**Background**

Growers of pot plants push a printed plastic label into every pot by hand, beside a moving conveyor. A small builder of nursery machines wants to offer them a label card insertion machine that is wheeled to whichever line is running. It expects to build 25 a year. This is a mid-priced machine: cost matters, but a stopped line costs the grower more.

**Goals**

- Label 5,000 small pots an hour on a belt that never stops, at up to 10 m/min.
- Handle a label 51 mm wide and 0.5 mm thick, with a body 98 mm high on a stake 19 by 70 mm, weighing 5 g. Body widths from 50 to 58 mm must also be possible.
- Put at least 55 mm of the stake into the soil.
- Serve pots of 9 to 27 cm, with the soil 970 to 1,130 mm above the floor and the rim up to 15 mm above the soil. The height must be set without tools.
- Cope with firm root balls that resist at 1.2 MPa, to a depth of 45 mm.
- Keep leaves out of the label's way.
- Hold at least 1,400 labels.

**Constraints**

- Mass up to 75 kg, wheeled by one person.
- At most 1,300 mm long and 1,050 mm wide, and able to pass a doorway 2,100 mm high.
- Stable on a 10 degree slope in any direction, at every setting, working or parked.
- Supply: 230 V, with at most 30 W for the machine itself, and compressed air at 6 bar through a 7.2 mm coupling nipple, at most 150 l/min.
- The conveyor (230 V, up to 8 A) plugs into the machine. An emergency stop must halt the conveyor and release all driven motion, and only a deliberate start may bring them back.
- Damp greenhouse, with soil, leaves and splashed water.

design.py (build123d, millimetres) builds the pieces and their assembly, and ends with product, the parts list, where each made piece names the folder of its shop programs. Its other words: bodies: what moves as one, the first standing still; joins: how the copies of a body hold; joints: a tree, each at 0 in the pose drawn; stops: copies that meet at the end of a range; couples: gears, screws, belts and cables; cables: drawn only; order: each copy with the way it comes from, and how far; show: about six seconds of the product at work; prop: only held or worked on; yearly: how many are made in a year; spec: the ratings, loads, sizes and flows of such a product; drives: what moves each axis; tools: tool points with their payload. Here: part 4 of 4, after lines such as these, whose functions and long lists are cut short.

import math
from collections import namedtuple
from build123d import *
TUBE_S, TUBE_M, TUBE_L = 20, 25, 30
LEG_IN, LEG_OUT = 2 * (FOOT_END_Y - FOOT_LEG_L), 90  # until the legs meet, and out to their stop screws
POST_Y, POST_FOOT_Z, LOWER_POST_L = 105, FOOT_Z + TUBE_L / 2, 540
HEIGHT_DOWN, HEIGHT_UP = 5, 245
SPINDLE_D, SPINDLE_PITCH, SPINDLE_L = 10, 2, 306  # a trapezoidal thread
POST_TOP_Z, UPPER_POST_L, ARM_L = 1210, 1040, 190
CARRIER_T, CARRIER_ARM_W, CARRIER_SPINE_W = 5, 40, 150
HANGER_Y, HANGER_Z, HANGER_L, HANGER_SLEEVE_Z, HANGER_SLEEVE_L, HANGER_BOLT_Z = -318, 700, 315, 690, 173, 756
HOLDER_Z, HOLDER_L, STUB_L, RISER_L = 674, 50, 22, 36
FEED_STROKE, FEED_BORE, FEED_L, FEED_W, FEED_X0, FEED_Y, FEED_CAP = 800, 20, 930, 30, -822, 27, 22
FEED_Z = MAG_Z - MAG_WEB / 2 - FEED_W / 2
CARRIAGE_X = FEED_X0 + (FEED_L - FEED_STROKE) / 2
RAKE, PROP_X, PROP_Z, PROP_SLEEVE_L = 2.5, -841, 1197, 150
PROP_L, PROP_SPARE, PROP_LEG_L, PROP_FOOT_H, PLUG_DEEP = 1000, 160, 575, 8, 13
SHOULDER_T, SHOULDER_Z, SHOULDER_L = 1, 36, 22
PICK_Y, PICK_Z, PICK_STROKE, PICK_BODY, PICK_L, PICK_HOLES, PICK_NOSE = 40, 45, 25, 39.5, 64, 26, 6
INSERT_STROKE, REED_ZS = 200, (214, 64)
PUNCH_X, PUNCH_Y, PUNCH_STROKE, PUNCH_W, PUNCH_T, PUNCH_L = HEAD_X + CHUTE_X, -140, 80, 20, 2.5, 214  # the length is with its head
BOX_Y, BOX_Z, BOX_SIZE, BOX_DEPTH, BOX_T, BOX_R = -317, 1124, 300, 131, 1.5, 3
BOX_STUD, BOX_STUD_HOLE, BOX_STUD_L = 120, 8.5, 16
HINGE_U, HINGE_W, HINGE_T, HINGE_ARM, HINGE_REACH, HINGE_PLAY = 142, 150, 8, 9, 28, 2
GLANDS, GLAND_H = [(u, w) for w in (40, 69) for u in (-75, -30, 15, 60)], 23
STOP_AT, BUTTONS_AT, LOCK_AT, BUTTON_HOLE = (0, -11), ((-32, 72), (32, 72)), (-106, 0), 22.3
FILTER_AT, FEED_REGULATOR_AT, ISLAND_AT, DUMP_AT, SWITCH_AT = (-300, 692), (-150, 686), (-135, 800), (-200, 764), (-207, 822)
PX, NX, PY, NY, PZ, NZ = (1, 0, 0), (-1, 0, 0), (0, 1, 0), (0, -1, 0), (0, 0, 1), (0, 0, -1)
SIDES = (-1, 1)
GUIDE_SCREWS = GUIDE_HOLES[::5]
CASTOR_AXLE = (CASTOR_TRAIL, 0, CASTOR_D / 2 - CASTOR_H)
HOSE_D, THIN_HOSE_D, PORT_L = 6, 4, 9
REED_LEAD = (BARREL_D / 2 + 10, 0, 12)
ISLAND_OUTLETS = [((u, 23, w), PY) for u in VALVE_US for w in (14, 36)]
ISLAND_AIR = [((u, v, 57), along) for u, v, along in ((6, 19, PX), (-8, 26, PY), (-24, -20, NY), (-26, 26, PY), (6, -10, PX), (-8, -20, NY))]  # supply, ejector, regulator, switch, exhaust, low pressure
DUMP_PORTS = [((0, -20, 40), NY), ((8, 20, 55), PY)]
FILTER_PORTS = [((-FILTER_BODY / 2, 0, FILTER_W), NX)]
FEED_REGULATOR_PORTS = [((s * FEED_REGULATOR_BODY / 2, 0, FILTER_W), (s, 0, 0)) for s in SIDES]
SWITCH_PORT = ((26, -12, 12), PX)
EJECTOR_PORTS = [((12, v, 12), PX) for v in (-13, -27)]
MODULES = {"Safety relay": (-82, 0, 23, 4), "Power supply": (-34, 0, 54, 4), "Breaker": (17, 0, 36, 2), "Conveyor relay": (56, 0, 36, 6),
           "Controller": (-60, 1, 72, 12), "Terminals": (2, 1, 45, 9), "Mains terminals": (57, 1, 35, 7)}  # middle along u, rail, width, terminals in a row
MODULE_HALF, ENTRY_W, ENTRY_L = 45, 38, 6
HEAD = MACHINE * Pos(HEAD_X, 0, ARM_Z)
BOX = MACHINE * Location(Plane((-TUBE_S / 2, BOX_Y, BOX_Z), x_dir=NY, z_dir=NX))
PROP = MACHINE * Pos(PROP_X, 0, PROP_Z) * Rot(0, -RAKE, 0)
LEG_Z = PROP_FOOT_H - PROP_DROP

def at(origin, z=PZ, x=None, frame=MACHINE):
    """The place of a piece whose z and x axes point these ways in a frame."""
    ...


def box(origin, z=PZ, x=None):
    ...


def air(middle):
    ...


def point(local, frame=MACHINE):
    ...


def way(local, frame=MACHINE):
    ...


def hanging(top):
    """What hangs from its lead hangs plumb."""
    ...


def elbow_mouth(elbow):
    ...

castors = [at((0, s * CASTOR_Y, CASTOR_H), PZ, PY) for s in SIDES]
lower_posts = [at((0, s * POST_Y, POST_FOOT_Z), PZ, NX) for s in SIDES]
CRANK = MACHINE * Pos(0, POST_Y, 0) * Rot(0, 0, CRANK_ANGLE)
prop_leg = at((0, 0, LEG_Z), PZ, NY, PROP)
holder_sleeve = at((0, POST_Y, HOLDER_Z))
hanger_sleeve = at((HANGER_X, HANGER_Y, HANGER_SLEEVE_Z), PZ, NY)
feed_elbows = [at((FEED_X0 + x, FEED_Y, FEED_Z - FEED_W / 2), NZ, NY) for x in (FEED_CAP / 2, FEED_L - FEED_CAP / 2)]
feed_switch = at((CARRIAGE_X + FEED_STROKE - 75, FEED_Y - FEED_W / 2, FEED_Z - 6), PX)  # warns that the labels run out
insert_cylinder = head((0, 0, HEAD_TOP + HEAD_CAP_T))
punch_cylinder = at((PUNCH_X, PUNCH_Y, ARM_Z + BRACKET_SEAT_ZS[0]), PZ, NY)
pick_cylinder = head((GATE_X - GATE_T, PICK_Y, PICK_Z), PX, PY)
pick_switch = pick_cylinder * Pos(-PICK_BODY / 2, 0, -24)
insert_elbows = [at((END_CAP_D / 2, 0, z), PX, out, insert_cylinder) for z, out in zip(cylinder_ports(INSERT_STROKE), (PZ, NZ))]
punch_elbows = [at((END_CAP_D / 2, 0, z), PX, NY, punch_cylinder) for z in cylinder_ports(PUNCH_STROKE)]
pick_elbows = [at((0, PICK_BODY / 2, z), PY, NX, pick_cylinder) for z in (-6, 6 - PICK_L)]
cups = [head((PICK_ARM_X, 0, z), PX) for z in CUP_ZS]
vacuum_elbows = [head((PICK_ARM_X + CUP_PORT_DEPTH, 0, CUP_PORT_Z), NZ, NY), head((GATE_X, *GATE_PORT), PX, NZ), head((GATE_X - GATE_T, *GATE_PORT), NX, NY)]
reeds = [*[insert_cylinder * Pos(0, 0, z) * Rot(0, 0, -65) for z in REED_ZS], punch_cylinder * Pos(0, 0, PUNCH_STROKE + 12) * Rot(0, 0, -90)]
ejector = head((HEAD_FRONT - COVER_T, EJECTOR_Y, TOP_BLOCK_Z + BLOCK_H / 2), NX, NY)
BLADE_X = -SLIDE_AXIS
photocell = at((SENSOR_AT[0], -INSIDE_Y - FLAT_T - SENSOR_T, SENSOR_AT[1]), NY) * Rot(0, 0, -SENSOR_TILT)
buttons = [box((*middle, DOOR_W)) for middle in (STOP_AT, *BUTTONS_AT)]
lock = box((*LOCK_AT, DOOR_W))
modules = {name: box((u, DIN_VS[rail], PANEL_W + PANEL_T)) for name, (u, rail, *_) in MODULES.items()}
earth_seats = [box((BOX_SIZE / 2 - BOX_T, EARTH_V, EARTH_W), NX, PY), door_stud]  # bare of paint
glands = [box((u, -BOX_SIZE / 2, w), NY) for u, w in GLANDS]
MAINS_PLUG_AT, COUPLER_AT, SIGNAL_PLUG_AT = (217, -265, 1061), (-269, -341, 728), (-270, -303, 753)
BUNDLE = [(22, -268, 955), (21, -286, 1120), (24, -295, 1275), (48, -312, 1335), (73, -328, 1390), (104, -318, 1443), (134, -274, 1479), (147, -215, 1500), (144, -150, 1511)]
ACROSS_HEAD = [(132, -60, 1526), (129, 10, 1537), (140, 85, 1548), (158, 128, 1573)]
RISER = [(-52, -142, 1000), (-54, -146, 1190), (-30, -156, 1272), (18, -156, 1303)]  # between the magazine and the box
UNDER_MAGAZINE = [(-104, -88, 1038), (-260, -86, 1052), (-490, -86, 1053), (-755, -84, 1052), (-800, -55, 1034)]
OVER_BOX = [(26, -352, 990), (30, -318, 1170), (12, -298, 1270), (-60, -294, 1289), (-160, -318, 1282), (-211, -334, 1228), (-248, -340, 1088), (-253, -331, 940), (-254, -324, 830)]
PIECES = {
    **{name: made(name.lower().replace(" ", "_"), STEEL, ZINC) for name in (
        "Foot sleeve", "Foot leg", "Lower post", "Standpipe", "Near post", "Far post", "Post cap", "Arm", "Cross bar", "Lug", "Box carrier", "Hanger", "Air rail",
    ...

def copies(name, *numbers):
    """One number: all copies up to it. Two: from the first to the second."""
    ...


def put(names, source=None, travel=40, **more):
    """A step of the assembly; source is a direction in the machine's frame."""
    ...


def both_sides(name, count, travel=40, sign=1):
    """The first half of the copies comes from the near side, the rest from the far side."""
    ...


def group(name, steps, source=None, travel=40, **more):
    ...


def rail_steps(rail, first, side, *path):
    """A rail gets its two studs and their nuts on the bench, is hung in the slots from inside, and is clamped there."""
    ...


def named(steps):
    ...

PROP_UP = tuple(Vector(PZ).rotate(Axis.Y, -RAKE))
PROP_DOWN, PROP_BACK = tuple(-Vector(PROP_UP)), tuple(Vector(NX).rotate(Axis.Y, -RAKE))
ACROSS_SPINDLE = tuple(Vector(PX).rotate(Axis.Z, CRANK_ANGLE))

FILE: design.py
STAND = [
    put("Foot sleeve-1"), put(copies("Weld nut", 7, 8), NZ), put("Standpipe-1", PZ), put(copies("Lower post", 2), PZ, 1060), put(copies("Weld nut", 2), NX),
    *both_sides("Foot leg", 2, 170), put(copies("Leg stop screw, thread lock", 2), PX), put(copies("Clamp bolt", 2), NZ), *both_sides("Castor spacer", 2, 70),
    *[put([f"Castor {part}-{n}" for part in ("head", "fork", "wheel")], NZ, 50) for n in (1, 2)], put(copies("Castor nut", 2), PZ), *both_sides("Leg plug", 2),
    *group("spindle", [put("Spindle-1"), put("Spindle nut-1", NZ, 300), put("Stop pin-1", ACROSS_SPINDLE), put("Thrust collar-1", PZ), put("Spindle pin-1", ACROSS_SPINDLE),
                       put("Thrust bearing-1", PZ, 60)], PZ, 300),
]
CARRIER = [
    *group("carrier", [
        put("Cross bar-1"), put("Near post-1", NY), put("Far post-1", PY), put("Post cap-1", PZ), put(copies("Arm", 2), PX), put(copies("Lug", 4), NZ),
        put("Box carrier-1", NY), put("Hanger-1", PX), put("Air rail-1", NX),
        *group("near socket", [put("Guide socket-2"), put("Weld nut-11", PZ)], PX, 70),
        *group("holder", [put("Holder sleeve-1"), put("Weld nut-9", PX), put("Holder stub-1", PY), put("Holder riser-1", PY), put("Guide socket-1", PZ), put("Weld nut-5", PZ)], NZ, 600),
        put("Clamp bolt-3", PX),
        *group("hanger holder", [put("Hanger sleeve-1"), put("Weld nut-10", NY), put("Guide socket-3", NY), put("Weld nut-6", NZ)], NZ, 140),
        put("Clamp bolt-4", NY), put(["Clamp bolt-5", "Wing screw-5"], PZ), put("Wing screw-6", NZ)], PZ, 1130),
    put(copies("Wing screw", 2), NX),
    *group("crank", [put("Crank hub-1"), put("Crank-1", ACROSS_SPINDLE)], PZ), put("Spindle pin-2", ACROSS_SPINDLE),
]
MAGAZINE = [  # each side is laid against its lugs alone, and their free ends spring apart to take the end frame, so the carrier's width as welded doesn't matter
    *[put(f"Magazine side-{n}", path=[way((0, -s * 20, 0)), way((0, 0, 170))]) for n, s in zip((1, 2), SIDES)],
    *group("sensor", [put("Sensor bracket-1"), put("Pot photocell-1", NY), put(copies("Photocell screw", 2), NY)], NY),
    *both_sides("Magazine bolt", 8), *both_sides("Magazine nut", 8, 20, -1),
    *group("end frame", [put("Prop sleeve-1"), put("Weld nut-3", PROP_BACK), put(["Top bar-1", "Bottom bar-1"], PX)], NX, 60), *both_sides("Bar screw", 8),
    put("Prop-1", PROP_UP, 900), put("Wing screw-3", PROP_BACK),
    *group("prop leg", [put("Prop leg-1"), put("Weld nut-4", NY), put("Prop foot-1", PROP_DOWN)], PROP_DOWN, 360), put("Wing screw-4", NY),
    *group("guide", [put("Guide beam-1"), put(["Guide rail-1", "Guide carriage-1"], PZ), put(copies("Guide screw", len(GUIDE_SCREWS)), PZ)], path=[way((40, 0, 0)), way((0, 0, 200))]),
    *group("feed", [put(["Feed cylinder-1", "Feed carriage-1"]), put("Feed switch-1", NY), put(copies("Drive screw, thread lock", 2), PZ)], path=[way((40, 0, 0)), way((0, 0, 200))]),
    put(copies("Feed end screw", 2), PZ, 25), put(copies("Feed middle screw", 2), NZ), put(copies("Throttle elbow", 5, 6), NZ),
    *rail_steps("Label rail-1", 1, -1, (0, 47, 0), (0, 0, 130)), *rail_steps("Label rail-2", 5, 1, (0, 0, 32), (0, -47, 0), (0, 0, 100)),
    *rail_steps("Upper rail-1", 3, -1, (0, 63, 0), (0, 0, 70)), *rail_steps("Upper rail-2", 7, 1, (0, -46, 0), (0, 0, -6), (950, 0, 0)),
    *group("follower", [put("Follower foot-1"), put("Follower paddle-1", PZ), put("Pusher-1", PX), put(copies("Paddle screw", 2), NX)], path=[way((0, 0, 5)), way((960, 0, 0))]),
    put(copies("Follower screw, thread lock", 4), PZ),
]
HEAD_STEPS = [  # the cylinders' noses, and all screws but the deflector's, get medium thread lock
    *group("head", [
        put("Top block-1"), put("Head cap-1", PZ), put(["Insertion cylinder-1", "Insertion rod-1"], PZ, 70), put("Rod nut-1", NZ), put("Floating joint-1", NZ),
        *group("slide", [put("Slide-1"), put(copies("Slide bush", 2), NZ), put(copies("Slide bush", 3, 4), PZ)], NZ, 60),
        put(copies("Guide rod", 2), NZ, 310), put("Foot block-1", NZ), put(copies("Rod set screw", 2), PX),
        *group("near side", [put("Head side-1"), put([*copies("Rest pin", 2), *copies("Bracket pin", 2), "Port screw-1"], NY)], NY),
        *group("far side", [put("Head side-2"), put([*copies("Rest pin", 3, 4), "Port screw-2"], PY)], PY), *both_sides("Block screw", 4),
        *group("blade", [put("Blade-1"), put(copies("Shoulder", 2), PX), put(copies("Grip spring", 2), PX), put(copies("Spring screw, thread lock", 4), PX)], NX),
        put(copies("Blade screw, thread lock", 2), NX), put("Finger shield-1", NX), put(copies("Shield screw", 2), NX),
        *group("gate", [
            put("Gate-1"), put(["Pick bush-1", *copies("Gate lip", 2)], PX), put(copies("Lip screw", 4), PX), put(["Pick cylinder-1", "Pick rod-1"], NX),
            put(copies("Pick cylinder screw", 4), PX), put("Pick switch-1", NY), put(copies("Throttle elbow", 3, 4), PZ),
            put("Vacuum elbow-2", PX), put("Vacuum elbow-3", NX)], NX, 60),
        put(copies("Gate screw", 6), NX),
        *group("pick arm", [
            put("Pick arm-1"), put(["Pick spacer-1", "Pick pin-1"], NX), put("Pin set screw-1", PY), *[put([f"Cup fitting-{n}", f"Suction cup-{n}"], NX) for n in (1, 2, 3)], put("Vacuum elbow-1", NZ)], PX, 70),
        put("Pick arm screw-1", PX),
        *group("chute", [
            put("Chute bridge-1"), put(["Stripper-1", *copies("Chute packer", 2)], NX), put(copies("Stripper screw, thread lock", 2), NX),
            put("Chute cheek-2", NX), put(copies("Chute spacer", 2), NX), put("Chute cheek-1", NX), put(copies("Chute screw", 4), NX)], NZ, 60),
        *both_sides("Bridge screw", 4),
        put("Head cover-1", NX), put(copies("Cover screw", 6), NX), put("Head cover-2", PX), put(copies("Cover screw", 7, 12), PX),
        put(["Vacuum ejector-1", "Ejector plug-1"], NX), put(copies("Ejector screw", 2), NX), put(copies("Throttle elbow", 2), PX),
        put(copies("Switch band", 2), in_place="wound"), put(copies("Reed switch", 2), NY)], path=[way((0, 0, 2)), way((140, 0, 0))]),
    *both_sides("Head bolt", 4), put(copies("Head shim", 2), PX, 60),
    put("Punch bracket-1", NY), put(copies("Punch bolt", 2), NY, 50),
    put(["Punch cylinder-1", "Punch rod-1"], PZ, 50), put("Rod nut-2", NZ, 25), put("Floating joint-2", NZ, 25),
    *group("punch", [put("Punch-1"), put("Punch head-1", PZ)], path=[way((0, 0, -12)), way((0, -60, 0))]),
    put("Punch cover-1", NY), put(copies("Punch cover screw", 4), NY),
    put(copies("Reducing elbow", 2), NY), put("Switch band-3", in_place="wound"), put("Reed switch-3", NX),
    put("Deflector-1", PX, 120), put(copies("Deflector washer", 4), PX), put(copies("Deflector screw", 4), PX),
]
CONTROLS = [
    *group("air", [
        put("Air plate-1"), put(["Filter regulator-1", "Filter bowl-1", "Filter element-1", "Filter drain-1"], NX), put(["Feed regulator-1", "Pressure switch-1"], NX),
        put(["Valve island-1", "Valve coils-1"], NX), put(["Dump valve-1", "Dump coil-1"], NX), put(copies("Unit screw", 10), PX),
        *[put([f"Gauge case-{n}", f"Gauge dial-{n}"], NX) for n in (1, 2)], put("Inlet nipple-1", NY)], NX),
    put(copies("Air plate bolt", 2), NX), put(copies("Air plate nut", 2), PX, 15),
    *group("box", [
        put("Box-1"), put("Earth stud-1", NY), *[put(f"Earth {name}-1", path=[way((0, 70, 0)), way((-120, 0, 0))]) for name in ("lock washer", "ring terminal", "nut")],
        put(copies("Gland", 8), NZ), put(copies("Gland nut", 8), PZ, 15),
        *group("back plate", [
            put("Back plate-1"), put(copies("DIN rail", 2), NX), put(copies("DIN rail screw", 4), NX), put(copies("DIN rail nut", 4), PX),
            *[put(f"{name}-1", NY, 220) for name in MODULES]], NX, 160),
        put(copies("Back plate screw", 4), NX),
        *group("door", [
            put("Door-1"), *[put(f"Earth {name}-2", PX) for name in ("lock washer", "ring terminal", "nut")], put("Door seal-1", PX),
            put(["Stop plate-1", *copies("Legend plate", 2)], NX), put(["Emergency stop body-1", "Emergency stop head-1"], NX),
            put(["Button bezel-1", "Start button-1"], NX), put(["Button bezel-2", "Stop button-1"], NX), put(["Emergency stop contacts-1", *copies("Button contacts", 2)], PX),
            put(["Lock body-1", "Lock spindle-1"], NX), put("Lock nut-1", PX), put("Lock cam-1", PX)], path=[way((0, -7, 0)), way((-70, 0, 0))]),
        put("Hinge pin-1", NZ), put("Hinge pin-2", PZ)], NX),
    put(copies("Box washer", 4), PX, 20), put(copies("Box nut", 4), PX, 20),
    put(["Mains plug-1", *copies("Mains plug pin", 2)], NY), put(["Conveyor socket-1", "Signal plug-1"], NX),
    put([*copies("Bundle tie", 4), *copies("Hose tie", 2), *copies("Feed hose tie", 2), *copies("Lead tie", 2)], in_place="tied"),
]

SIDE_NAMES = ("near", "far")
# Rails and gate lips are set once for a kind of label and clamped: the lower rails from 5 down to 44 up in their slots, and all of them sideways,
# for labels 45 to 65 wide, each width with its own pusher. They count as part of the carrier
BODIES = {
    **{f"{side} leg": [f"{name}-{n}" for name in ("Foot leg", "Leg plug", "Castor spacer", "Castor head", "Castor nut")] for n, side in zip((1, 2), SIDE_NAMES)},
    "near fork": ["Castor fork-1"], "near wheel": ["Castor wheel-1"], "far fork": ["Castor fork-2"], "far wheel": ["Castor wheel-2"],
    "crank": ["Spindle-1", "Thrust collar-1", "Thrust bearing-1", "Crank hub-1", "Crank-1", "Stop pin-1", *copies("Spindle pin", 2)],
    "post holder": ["Holder sleeve-1", "Holder stub-1", "Holder riser-1", "Guide socket-1", "Weld nut-5", "Weld nut-9", "Wing screw-5", "Clamp bolt-3"],
    "guide holder": ["Hanger sleeve-1", "Guide socket-3", "Weld nut-6", "Weld nut-10", "Wing screw-6", "Clamp bolt-4"],
    "prop": ["Prop-1"],
    "prop leg": ["Prop leg-1", "Prop foot-1", "Weld nut-4", "Wing screw-4"],
    "follower": ["Feed carriage-1", *copies("Drive screw, thread lock", 2), "Guide carriage-1", "Follower foot-1", "Follower paddle-1", "Pusher-1",
                 *copies("Follower screw, thread lock", 4), *copies("Paddle screw", 2)],
    "slide": ["Insertion rod-1", "Rod nut-1", "Floating joint-1", "Slide-1", *copies("Slide bush", 4), "Blade-1", *copies("Blade screw, thread lock", 2),
              *copies("Shoulder", 2), *copies("Grip spring", 2), *copies("Spring screw, thread lock", 4)],
    "picker": ["Pick rod-1", "Pick spacer-1", "Pick arm-1", "Pick pin-1", "Pin set screw-1", "Pick arm screw-1", *copies("Cup fitting", 3), *copies("Suction cup", 3), "Vacuum elbow-1"],
    "punch": ["Punch rod-1", "Rod nut-2", "Floating joint-2", "Punch-1", "Punch head-1"],
    "door": ["Door-1", "Door seal-1", "Stop plate-1", *copies("Legend plate", 2), "Emergency stop body-1", "Emergency stop head-1", "Emergency stop contacts-1", *copies("Button bezel", 2),
             "Start button-1", "Stop button-1", *copies("Button contacts", 2), "Lock body-1", "Lock nut-1", "Earth lock washer-2", "Earth ring terminal-2", "Earth nut-2"],
    "latch": ["Lock spindle-1", "Lock cam-1"],
    "mains plug": ["Mains plug-1", *copies("Mains plug pin", 2)], "conveyor socket": ["Conveyor socket-1"], "signal plug": ["Signal plug-1"],
}
ELSEWHERE = {*copies("Wing screw", 2), *[name for body in BODIES.values() for name in body]}
BODIES = {"stand": ["Foot sleeve-1"], "carrier": [name for name in named(CARRIER + MAGAZINE + HEAD_STEPS + CONTROLS) if name not in ELSEWHERE], **BODIES}

WELD_NUT_ON = ["Lower post-1", "Lower post-2", "Prop sleeve-1", "Prop leg-1", "Guide socket-1", "Guide socket-3", "Foot sleeve-1", "Foot sleeve-1",
               "Holder sleeve-1", "Hanger sleeve-1", "Guide socket-2"]
WELDS = [  # MIG fillets on the tubes, TIG on the crank, the standpipe, the punch and the follower, projection welds for the nuts
    *zip(copies("Weld nut", 11), WELD_NUT_ON), *[(name, "Foot sleeve-1") for name in ("Standpipe-1", *copies("Lower post", 2))],
    *[(name, post) for n, post in ((1, "Near post-1"), (2, "Far post-1")) for name in ("Cross bar-1", f"Arm-{n}", f"Lug-{2 * n - 1}")], *[(f"Lug-{n}", f"Arm-{(n + 1) // 2}") for n in (1, 2, 3, 4)],
    *[(name, "Near post-1") for name in ("Box carrier-1", "Air rail-1", "Guide socket-2")], ("Post cap-1", "Far post-1"), ("Hanger-1", "Box carrier-1"),
    ("Holder stub-1", "Holder sleeve-1"), ("Holder riser-1", "Holder stub-1"), ("Guide socket-1", "Holder riser-1"), ("Guide socket-3", "Hanger sleeve-1"),
    ("Crank-1", "Crank hub-1"), ("Top bar-1", "Prop sleeve-1"), ("Bottom bar-1", "Prop sleeve-1"), ("Follower paddle-1", "Follower foot-1"),
    ("Punch head-1", "Punch-1"),
]
PRESSED = [
    ("Stop pin-1", "Spindle-1"), ("Spindle pin-1", "Spindle-1"), *[(name, "Thrust collar-1") for name in copies("Spindle pin", 2)], ("Spindle pin-2", "Crank hub-1"),
    ("Prop foot-1", "Prop leg-1"), *[(name, "Slide-1") for name in copies("Slide bush", 4)], ("Pick bush-1", "Gate-1"),
    *zip(copies("Leg plug", 2), copies("Foot leg", 2)), *[(name, "Box-1") for name in copies("Hinge pin", 2)],
    *[(f"Rest pin-{n}", f"Head side-{(n + 1) // 2}") for n in (1, 2, 3, 4)], *[(name, "Head side-1") for name in copies("Bracket pin", 2)],
]
CLAMPED = [("Switch band-1", "Insertion cylinder-1"), ("Switch band-2", "Insertion cylinder-1"), ("Switch band-3", "Punch cylinder-1"), ("Pick switch-1", "Pick cylinder-1"), ("Feed switch-1", "Feed cylinder-1"),
           *[(f"{name}-1", f"DIN rail-{rail + 1}") for name, (_, rail, *_) in MODULES.items()]]


def joint(name, kind, on, moves, place, axis, limits=None, **more):
    return {"name": name, "type": kind, "on": on, "moves": moves, "at": list(place.position), "axis": way(axis), **({"range": limits} if limits else {}), **more}


PROP_RISE = -PROP_SLEEVE_L - LEG_Z - PROP_LEG_L  # until the leg meets the sleeve
POST_HOLDER_RANGE = [POST_FOOT_Z + LOWER_POST_L - HOLDER_Z, FEED_Z - FEED_W / 2 - TUBE_S - HOLDER_Z - HOLDER_L]  # from the lower post to the cross bar; it drops further once the carrier is raised
HOLDER_RISE = BOX_Z - BOX_STUD - CARRIER_ARM_W / 2 - HANGER_SLEEVE_Z - HANGER_SLEEVE_L  # until the sleeve meets the box carrier
HOLDER_DROP = HANGER_BOLT_Z - HANGER_Z - 8  # while its bolt is still on the hanger
LEG_RISE = PROP_SPARE - PROP_L - LEG_Z - PLUG_DEEP  # until the prop meets the foot


def leave(mouth, deep=PORT_L):
    """A hose or wire that sits so deep in a mouth, and runs out of it."""
    return [mouth * Pos(0, 0, -deep), mouth] if deep else [mouth]


def enter(mouth, deep=PORT_L):
    return [place * Rot(180, 0, 0) for place in reversed(leave(mouth, deep))]


def port(middle, spec):
    return at(*spec, frame=air(middle)) * Pos(0, 0, PORT_L)


def terminal(name, side, number):
    """The wire entry of a module: side 1 is its upper row, -1 its lower."""
    width, poles = MODULES[name][2:]
    return at(((number + 0.5 - poles / 2) * width / poles, side * MODULE_HALF, ENTRY_W), (0, side, 0), frame=modules[name])


def inside(u, v, w):
    return (-TUBE_S / 2 - w, BOX_Y - u, BOX_Z + v)


def beside(points, shift):
    return [tuple(Vector(p) + Vector(shift)) for p in points]


def run(d, finish, *stops, rides=("carrier", slice(0))):
    """A cable through places, along their z axes, and smoothly through the points between them; some of its stops may ride on another body."""
    spots = [stop.position if isinstance(stop, Location) else Vector(point(stop)) for stop in stops]
    through = []
    for n, (stop, spot) in enumerate(zip(stops, spots)):
        if isinstance(stop, Location):
            along = stop.z_axis.direction
        else:
            along = sum(((b - a).normalized() for a, b in zip(spots[n - 1:n + 1], spots[n:n + 2])), Vector()).normalized()
        through.append([rides[0] if n in range(len(stops))[rides[1]] else "carrier", list(spot), list(along)])
    return {"d": d, "finish": finish, "through": through}


def into_box(gland, target, aside=(0, 0)):
    """Up through a gland, to a terminal of the lower row."""
    return [*enter(glands[gland] * Pos(*aside, GLAND_H), GLAND_H + 8), *enter(terminal(target[0], -1, target[1]), 0)]


def out_of_box(gland, source):
    return [*leave(terminal(source[0], -1, source[1]), 0), *leave(glands[gland] * Pos(0, 0, GLAND_H), GLAND_H + 8)]


def wire(finish, start, end, *over):
    """A single core of 1 mm2 between two terminals; over lists points in the box."""
    return run(2.4, finish, *leave(terminal(*start), ENTRY_L), *[inside(*p) for p in over], *enter(terminal(*end), ENTRY_L))


def jumper(finish, start, end, rise):
    """A core that arches over the upper row of terminals."""
    a, b = [(BOX.inverse() * terminal(*t)).position for t in (start, end)]
    turn = math.copysign(min(14, abs(b.X - a.X) / 3), b.X - a.X)
    return wire(finish, start, end, (a.X + turn, a.Y + rise, a.Z + rise - 8), (b.X - turn, b.Y + rise, b.Z + rise - 8))


GREEN, DARK, GREY, RUBBER = "#1d7f80 plastic", "black plastic", "light grey plastic", "black rubber"
LIVE, NEUTRAL, EARTH, PLUS, MINUS = "brown plastic", "#5b9bd5 plastic", "#9ac41f plastic", "red plastic", "#1f2f6b plastic"
LAST_TWO = slice(-2, None)
outlets, island_air = [[port(ISLAND_AT, spec) for spec in specs] for specs in (ISLAND_OUTLETS, ISLAND_AIR)]
ejector_ports = [at(*spec, frame=ejector) * Pos(0, 0, PORT_L) for spec in EJECTOR_PORTS]
BUNDLE_DOWN = [*reversed(BUNDLE[1:]), (24, -262, 960)]
STRANDS = [(-3.3, -3, 3), (3.3, -3, 3), (-3.3, 3, -3), (3.3, 3, -3), (0, -6, 6), (8, 0, 0), (0, 7, -7)]
COIL = [(126, -250, 1250), (126, -178, 1320), (155, -120, 1352), (202, -114, 1350), (226, -150, 1290), (232, -200, 1190)]  # the spare lead hangs on the deflector

# Air, 6 bar: inlet nipple, filter regulator, dump valve, valve island. The island's gallery feeds the insertion and punch valves, the ejector, the pressure switch
# and the second regulator, which is locked at 1.8 bar and feeds the pick and feed valves. So the picker closes with 74 N, and the punch, behind its reducing elbows, pushes with 70 N.
# The second regulator passes air backward, so the dump valve vents the pick and feed cylinders too. Both ports of every cylinder throttle their exhaust.
# Stop ends the cycle with the follower still holding the stack upright. Held for 2 s, it drops the feed valve: the follower runs back for loading, and start sends it forward.
# Vacuum, 0.8 bar: ejector, through the gate, a short hose that flexes with the picker, the arm's drilling, three cups.
# 230 V: mains plug, mains terminals, 10 A breaker with 30 mA trip, then the power supply and, through the contactor, the conveyor's socket. Box and door each have an earth stud.
# 24 V, 2.5 A, from the power supply, with 0 V earthed: controller 0.2 A, safety relay 0.1 A, sensors 0.1 A.
# 24 V behind the safety relay, which both contacts of the emergency stop open: the controller's outputs of 0.5 A each, which are four valve coils on one
# six-core cable, the ejector's coil (0.08 A each), the dump valve (0.13 A) and the contactor's coil.
# The relay's reset loop runs through the contactor's mirror contact and a second contact of the start button, so air and conveyor come back only when start is pressed.
# Controller inputs: two insertion switches, punch switch, pick switch, feed switch, vacuum switch (in the ejector's lead), pressure switch, the conveyor's signal,
# start, stop, and the safety relay's second contact, whose opening clears all outputs.
# Picker and blade share a path: the controller picks only while the upper switch reports the blade up, and inserts only with the arm out and a label on the cups.
# The vacuum goes off as the insertion valve goes on: it fades after the fingers have gripped the label, and before the shoulders push it.
# The piston passes the lower switch 53 before its end: a fast input latches that, and the insertion valve goes off 0.04 s later.
# Terminals: 0 to 2 +24 V, 3 and 4 0 V, 5 dump valve, 6 to 8 conveyor signal. Mains terminals, 15 further on: 0 to 2 earth, 3 live, 4 neutral, 5 and 6 the socket's live and neutral.
HOSES = [
    run(HOSE_D, DARK, *leave(port(FILTER_AT, FILTER_PORTS[0])), (-66, -222, 698), *enter(port(DUMP_AT, DUMP_PORTS[0]))),
    run(HOSE_D, DARK, *leave(port(DUMP_AT, DUMP_PORTS[1])), (-91, -197, 814), *enter(island_air[0])),
    run(HOSE_D, DARK, *leave(island_air[3]), (-86, -130, 868), (-72, -200, 880), (-56, -278, 874), (-47, -298, 835), (-45, -270, 810), *enter(port(SWITCH_AT, SWITCH_PORT))),
    run(HOSE_D, GREEN, *leave(island_air[4]), (-101, -190, 798), (-98, -270, 800), (-58, -352, 772), (-52, -410, 715), (-68, -460, 659)),
    run(HOSE_D, DARK, *leave(island_air[2]), (-100, -103, 742), (-92, -65, 710), (-70, -73, 688), *enter(port(FEED_REGULATOR_AT, FEED_REGULATOR_PORTS[0]))),
    run(HOSE_D, DARK, *leave(port(FEED_REGULATOR_AT, FEED_REGULATOR_PORTS[1])), (-72, -202, 688), (-98, -208, 700), (-112, -180, 720), (-102, -144, 738), *enter(island_air[5])),
    run(HOSE_D, DARK, *leave(outlets[1]), (-68, -100, 950), *UNDER_MAGAZINE, *enter(elbow_mouth(feed_elbows[0]))),
    run(HOSE_D, DARK, *leave(outlets[0]), (-46, -92, 930), (-10, -60, 992), (66, -42, 1020), *enter(elbow_mouth(feed_elbows[1]))),
    run(HOSE_D, GREEN, *leave(outlets[6]), (-38, -172, 872), (-2, -222, 900), *beside(BUNDLE, STRANDS[1]), *beside(ACROSS_HEAD, (0, 0, 5.5)),
        (205, 122, 1622), (238, 72, 1656), (220, 16, 1645), *enter(elbow_mouth(insert_elbows[0]))),
    run(HOSE_D, GREEN, *leave(outlets[7]), (-56, -174, 878), (-10, -226, 905), *beside(BUNDLE, STRANDS[0]), *beside(ACROSS_HEAD, (-2, 0, -5)),
        (192, 116, 1615), (226, 50, 1670), (220, 8, 1728), *enter(elbow_mouth(insert_elbows[1]))),
    run(HOSE_D, GREEN, *leave(island_air[1]), (-78, -148, 880), (-30, -212, 912), *beside(BUNDLE, STRANDS[2]), (148, -90, 1528), *enter(ejector_ports[0])),
    run(THIN_HOSE_D, GREEN, *leave(elbow_mouth(vacuum_elbows[0])), (176, -58, 1160), *enter(elbow_mouth(vacuum_elbows[1])), rides=("picker", slice(2))),
    run(THIN_HOSE_D, GREEN, *leave(elbow_mouth(vacuum_elbows[2])), (100, -125, 1246), (55, -200, 1262), (42, -280, 1298), *beside(BUNDLE[4:], STRANDS[3]), (149, -90, 1517), *enter(ejector_ports[1])),
    run(HOSE_D, GREEN, *leave(outlets[4]), *beside(RISER, (0, -4, 3)), (85, -162, 1335), *enter(elbow_mouth(punch_elbows[1]))),
    run(HOSE_D, GREEN, *leave(outlets[5]), *beside(RISER, (-4, 4, 0)), (75, -158, 1298), (112, -162, 1248), *enter(elbow_mouth(punch_elbows[0]))),
    run(HOSE_D, GREEN, *leave(outlets[2]), (-44, -122, 1000), (-38, -130, 1185), (12, -138, 1255), (88, -108, 1292), (128, -40, 1283), *enter(elbow_mouth(pick_elbows[0]))),
    run(HOSE_D, GREEN, *leave(outlets[3]), (-62, -122, 1000), (-48, -126, 1185), (0, -128, 1256), (55, -95, 1290), (79, -30, 1282), *enter(elbow_mouth(pick_elbows[1]))),
]
reed_leads = [leave(at(REED_LEAD, PX, frame=reed), 0) for reed in reeds]
LEADS = [
    run(8, RUBBER, *out_of_box(2, ("Mains terminals", 3)), (-36, -318, 903), (0, -294, 880), (48, -310, 882), (100, -366, 910), (144, -384, 980), (138, -372, 1063), (118, -335, 1150), *COIL,
        (226, -228, 1125), (208, -264, 1112), (176, -284, 1150), *beside(COIL, (6, 4, 6)), (260, -220, 1098), (250, -258, 1054), (210, -288, 1088), (165, -276, 1180),
        *beside(COIL[1:], (10, -2, 13)), (228, -252, 1130), *enter(hanging(MAINS_PLUG_AT), 14), rides=("mains plug", LAST_TWO)),
    run(7, RUBBER, *out_of_box(3, ("Mains terminals", 6)), (-32, -378, 912), (10, -370, 920), *beside(OVER_BOX, (0, -4, 0)), *enter(hanging(COUPLER_AT), 14), rides=("conveyor socket", LAST_TWO)),
    run(6, RUBBER, *out_of_box(7, ("Terminals", 8)), (-62, -376, 900), (0, -362, 908), *beside(OVER_BOX, (0, 3, 0)), *enter(hanging(SIGNAL_PLUG_AT), 13), rides=("signal plug", LAST_TWO)),
    run(5, RUBBER, *leave(at((12, -40, 50), PZ, frame=air(ISLAND_AT)), 0), (-106, -152, 772), (-112, -178, 812), (-92, -245, 858), (-60, -284, 900), *into_box(1, ("Controller", 11))),
    run(5, RUBBER, *leave(at((41, 16, 46), PY, frame=air(DUMP_AT)), 0), (-88, -255, 835), (-100, -320, 850), (-86, -340, 900), *into_box(6, ("Terminals", 5))),
    run(4, RUBBER, *leave(at((0, 26, 12), PY, frame=air(SWITCH_AT)), 0), (-56, -222, 880), (-85, -255, 860), (-98, -285, 885), *into_box(5, ("Controller", 10), (0, 2.2))),
    run(4, RUBBER, *leave(at((-6, 0, 6), NX, frame=photocell), 0), (84, -120, 1018), (45, -160, 975), (5, -215, 900), (-40, -275, 835), (-78, -300, 870), *into_box(5, ("Controller", 9), (0, -2.2))),
    run(4, RUBBER, *leave(at((-34, -54, 31), NY, frame=ejector), 0), (138, 8, 1448), (144, -26, 1421), (145, -72, 1452), (145, -112, 1494), *beside(BUNDLE_DOWN, STRANDS[6]), (-8, -245, 895), (-42, -240, 912),
        *into_box(0, ("Controller", 3), (2.5, 0))),
    run(3, GREY, *reed_leads[0], (197, -32, 1768), (197, -38, 1670), (184, -32, 1600), (158, -42, 1570), (144, -84, 1538), *beside(BUNDLE_DOWN, STRANDS[4]), (-5, -255, 880), (-44, -246, 900),
        *into_box(0, ("Controller", 2), (-1.5, 2))),
    run(3, GREY, *reed_leads[1], (204, -58, 1616), (210, -100, 1570), (192, -114, 1540), (156, -122, 1524), *beside(BUNDLE_DOWN, STRANDS[5]), (0, -250, 868), (-45, -238, 892),
        *into_box(0, ("Controller", 1), (-1.5, -2))),
    run(3, RUBBER, *reed_leads[2], (90, -146, 1322), *beside(RISER, (6, 0, -4))[::-1], (-62, -170, 900), (-82, -215, 880), *into_box(4, ("Controller", 5), (2, 2))),
    run(3, RUBBER, *leave(at((0, 0, -9), NX, frame=pick_switch), 0), (98, -20, 1248), (60, -95, 1252), (0, -136, 1243), (-34, -138, 1180), (-70, -150, 1000), (-84, -172, 890), (-88, -220, 868),
        *into_box(4, ("Controller", 4), (2, -2))),
    run(2.5, RUBBER, *leave(at((0, 0, -9), NX, frame=feed_switch), 0), (-58, 0, 1040), (-85, -45, 1040), (-150, -112, 1054), (-190, -178, 1078), (-238, -246, 1050), (-284, -255, 971), (-270, -250, 895), (-212, -218, 858),
        (-150, -125, 842), (-116, -112, 856), (-94, -170, 880), (-82, -232, 908), *into_box(4, ("Controller", 0), (-2.5, 0))),
]
contacts = [at((0, v * 14, -45 - BOX_T), NZ, frame=button) for button, v in zip(buttons, (-1, 1, 1))]
reset_contacts = [at((s * 5, -14, -45 - BOX_T), NZ, frame=buttons[1]) for s in SIDES]
earth_rings = [at((18, 0, 3.1), PX, frame=on) for on in earth_seats]
WIRES = [
    wire(LIVE, ("Mains terminals", 1, 3), ("Breaker", -1, 0), (34, 6, 44)), wire(NEUTRAL, ("Mains terminals", 1, 4), ("Breaker", -1, 1), (45, 11, 46)),
    jumper(LIVE, ("Breaker", 1, 0), ("Power supply", 1, 2), 16), jumper(NEUTRAL, ("Breaker", 1, 1), ("Power supply", 1, 1), 22),
    jumper(LIVE, ("Breaker", 1, 0), ("Conveyor relay", 1, 0), 16), jumper(NEUTRAL, ("Breaker", 1, 1), ("Conveyor relay", 1, 1), 13),
    wire(LIVE, ("Conveyor relay", -1, 0), ("Mains terminals", 1, 5)), wire(NEUTRAL, ("Conveyor relay", -1, 1), ("Mains terminals", 1, 6)),
    run(3, EARTH, *leave(terminal("Mains terminals", 1, 1), ENTRY_L), inside(64, 10, 62), inside(120, 14, 60), *enter(earth_rings[0], 8)),
    run(3, EARTH, *leave(earth_rings[1], 8), inside(22, -105, 130), inside(40, -105, 98), inside(84, -80, 84), inside(88, -10, 82), inside(66, 14, 72), *enter(terminal("Mains terminals", 1, 2), ENTRY_L),
        rides=("door", slice(3))),
    jumper(EARTH, ("Terminals", 1, 4), ("Mains terminals", 1, 0), 14),
    wire(PLUS, ("Power supply", -1, 2), ("Terminals", 1, 1)), wire(MINUS, ("Power supply", -1, 3), ("Terminals", 1, 3)),
    wire(PLUS, ("Power supply", -1, 0), ("Controller", 1, 7)), wire(MINUS, ("Power supply", -1, 1), ("Controller", 1, 9)),
    wire(PLUS, ("Controller", 1, 3), ("Safety relay", -1, 3)), wire(MINUS, ("Safety relay", -1, 0), ("Controller", 1, 0)),
    wire(PLUS, ("Safety relay", -1, 2), ("Controller", 1, 2)), jumper(PLUS, ("Controller", 1, 10), ("Terminals", 1, 5), 16),
    jumper(PLUS, ("Controller", 1, 8), ("Terminals", 1, 8), 22),
    wire(PLUS, ("Controller", 1, 11), ("Conveyor relay", -1, 4), (-12, 8, 34), (54, 12, 32)),
    wire(MINUS, ("Conveyor relay", 1, 4), ("Terminals", 1, 4), (68, 134, 64), (66, 112, 82), (62, 42, 84), (16, 14, 74)),
    wire(PLUS, ("Safety relay", -1, 1), ("Controller", 1, 1)), wire(PLUS, ("Safety relay", 1, 3), ("Conveyor relay", 1, 5), (-58, 134, 40), (58, 134, 40)),
    run(2.4, PLUS, *leave(reset_contacts[1], 0), inside(-12, 54, 94), inside(70, 50, 98), inside(94, 26, 90), inside(82, 10, 66), *enter(terminal("Conveyor relay", -1, 5), ENTRY_L), rides=("door", slice(3))),
    run(2.4, PLUS, *leave(reset_contacts[0], 0), inside(-22, 48, 92), inside(66, 40, 104), inside(92, 70, 98), inside(54, 122, 96), inside(-46, 132, 90), inside(-78, 134, 66),
        *enter(terminal("Safety relay", 1, 2), ENTRY_L), rides=("door", slice(3))),
    run(5, GREY, *leave(contacts[0], 0), inside(16, -34, 87), inside(62, -66, 90), inside(90, -30, 98), inside(88, 70, 90), inside(50, 126, 88), inside(-50, 138, 84), inside(-84, 138, 60),
        *enter(terminal("Safety relay", 1, 0), 0), rides=("door", slice(3))),
    *[run(4, GREY, *leave(contact, 0), inside(u + 14, 89, 92), inside(78, 90, 96), inside(92, 40, 102), inside(84, -34, 94), inside(40, -30, 84), inside(-30, 8, 84), inside(end, 16, 62),
          *enter(terminal("Controller", 1, n), 0), rides=("door", slice(3))) for contact, (u, _), n, end in zip(contacts[1:], BUTTONS_AT, (4, 5), (-64, -58))],
]

vacuum_mouths = [point((0, 0, -4), elbow_mouth(elbow)) for elbow in vacuum_elbows]
VACUUM = [{"of": "air", "bar": 0.8, "in": start, "out": end, "bore": 2}  # below the air around it
          for start, end in (*[(point((0, 0, -6), cup), vacuum_mouths[0]) for cup in cups], vacuum_mouths[1:])]
PRESSURES = [{"in": f"{name} cylinder-1", "bar": 6} for name in ("Insertion", "Punch", "Pick")] + [{"in": name, "bar": 0} for name in ("Box-1", "Door-1")]  # no compressed air enters the box

product = {
    "name": "Pneumatic plant label inserter",
    "yearly": 25,
    "pieces": PIECES,
    "bodies": BODIES,
    "joins": [*[[*pair, "weld"] for pair in WELDS], *[[*pair, "press"] for pair in PRESSED], *[[*pair, "clamp"] for pair in CLAMPED],
              ["Pick spacer-1", "Pick arm-1", "glue"], ["Spindle nut-1", "Standpipe-1", "glue"], ["Door seal-1", "Door-1", "glue"]],
    "joints": [
        *[step for n, side, castor in zip((1, 2), SIDE_NAMES, castors) for step in (
            joint(f"{side} leg", "slide", "stand", f"{side} leg", castor, (0, SIDES[n - 1], 0), [-LEG_IN, LEG_OUT], holds_by=[f"Clamp bolt-{n}", f"Foot leg-{n}"]),
            joint(f"{side} swivel", "hinge", f"{side} leg", f"{side} fork", castor, PZ, holds_by="hand"),  # it swivels freely
            joint(f"{side} wheel", "hinge", f"{side} fork", f"{side} wheel", castor * Pos(*CASTOR_AXLE), PX, holds_by=[f"Castor wheel-{n}", f"Castor fork-{n}"]))],  # the castor's own brake
        # The spindle locks itself, and a wing screw on each post takes up the play; one of the two is named
        joint("height", "slide", "stand", "carrier", lower_posts[1] * Pos(0, 0, LOWER_POST_L), PZ, [-HEIGHT_DOWN, HEIGHT_UP], holds_by=["Wing screw-2", "Far post-1"]),
        joint("crank", "hinge", "carrier", "crank", CRANK * Pos(0, 0, POST_TOP_Z), PZ),
        # Prop, prop leg and guide holder have no stop on the way out: their ranges end where they still stand or are held
        joint("prop", "slide", "carrier", "prop", PROP, PROP_UP, [-PROP_SPARE, PROP_RISE], holds_by=["Wing screw-3", "Prop-1"], comes_out=True, after={"height": HEIGHT_UP}),
        joint("prop leg", "slide", "prop", "prop leg", prop_leg * Pos(0, 0, PROP_LEG_L), PROP_UP, [-HEIGHT_UP, LEG_RISE], holds_by=["Wing screw-4", "Prop-1"], comes_out=True, after={"height": HEIGHT_UP, "prop": 20}),
        joint("holder height", "slide", "carrier", "post holder", holder_sleeve, PZ, POST_HOLDER_RANGE, holds_by=["Clamp bolt-3", "Far post-1"]),
        joint("guide height", "slide", "carrier", "guide holder", hanger_sleeve, PZ, [-HOLDER_DROP, HOLDER_RISE], holds_by=["Clamp bolt-4", "Hanger-1"], comes_out=True),
        joint("feed", "slide", "carrier", "follower", at((CARRIAGE_X, FEED_Y, FEED_Z)), PX, [0, FEED_STROKE]),
        joint("pick", "slide", "carrier", "picker", pick_cylinder, NX, [0, PICK_STROKE]),
        joint("insertion", "slide", "carrier", "slide", insert_cylinder, NZ, [0, INSERT_STROKE]),
        joint("punch", "slide", "carrier", "punch", punch_cylinder, NZ, [0, PUNCH_STROKE]),
        joint("latch", "hinge", "door", "latch", lock, NX, [0, 90], holds_by=["Lock cam-1", "Box-1"]),
        joint("door", "hinge", "carrier", "door", box((HINGE_U, 0, HINGE_W)), PZ, [0, 90], after={"latch": 90}, holds_by="hand"),
        # The plugs hang from their leads and swing any way
        *[joint(f"{name} on its lead", "hinge", "carrier", name, hanging(top), PY, slack=True)
          for name, top in (("mains plug", MAINS_PLUG_AT), ("conveyor socket", COUPLER_AT), ("signal plug", SIGNAL_PLUG_AT))],
    ],
    "stops": [{"joint": "height", "at": -HEIGHT_DOWN, "between": ["Thrust collar-1", "Spindle nut-1"]}, {"joint": "height", "at": HEIGHT_UP, "between": ["Stop pin-1", "Spindle nut-1"]},
              *[{"joint": f"{side} leg", "at": LEG_OUT, "between": [f"Foot leg-{n}", f"Leg stop screw, thread lock-{n}"]} for n, side in zip((1, 2), SIDE_NAMES)]],
    "couples": [{"follows": "height", "drive": "crank", "ratio": SPINDLE_PITCH / 360, "between": ["Spindle nut-1", "Spindle-1"]}],
    "drives": [  # area times pressure, rated pulling and peak pushing: insertion at 6 bar, punch at 3.5, pick and feed at 1.8
        {"joint": "insertion", "by": ["Insertion cylinder-1", "Insertion rod-1"], "rated": 103, "peak": 120, "speed": 1000},
        {"joint": "pick", "by": ["Pick cylinder-1", "Pick rod-1"], "rated": 74, "peak": 88, "speed": 300},
        {"joint": "punch", "by": ["Punch cylinder-1", "Punch rod-1"], "rated": 60, "peak": 70, "speed": 600},
        {"joint": "feed", "by": ["Feed cylinder-1", "Feed carriage-1"], "rated": 56, "peak": 56, "speed": 200},
    ],
    "tools": [{"on": "Blade-1", "at": point((BLADE_X, 0, SHOULDER_Z), HEAD), "payload_kg": 0.005}],
    "cables": HOSES + LEADS + WIRES,
    "order": STAND + CARRIER + MAGAZINE + HEAD_STEPS + CONTROLS,
    "show": [
        {"move": {"crank": 720, "prop": -4}, "seconds": 1},
        {"move": {"feed": 720}, "seconds": 1.4},
        *[step for _ in range(2) for step in (
            {"move": {"pick": PICK_STROKE, "punch": PUNCH_STROKE}, "seconds": 0.35}, {"move": {"pick": 0, "punch": 0}, "seconds": 0.35},
            {"move": {"insertion": INSERT_STROKE}, "seconds": 0.45}, {"move": {"insertion": 0}, "seconds": 0.45})],
        {"move": {"feed": 0, "crank": 0, "prop": 0}, "seconds": 1},
    ],
    "spec": {"grams": 75000, "volts": 230, "watts": 30, "use": "greenhouse", "flows": VACUUM, "loads": PRESSURES},
}
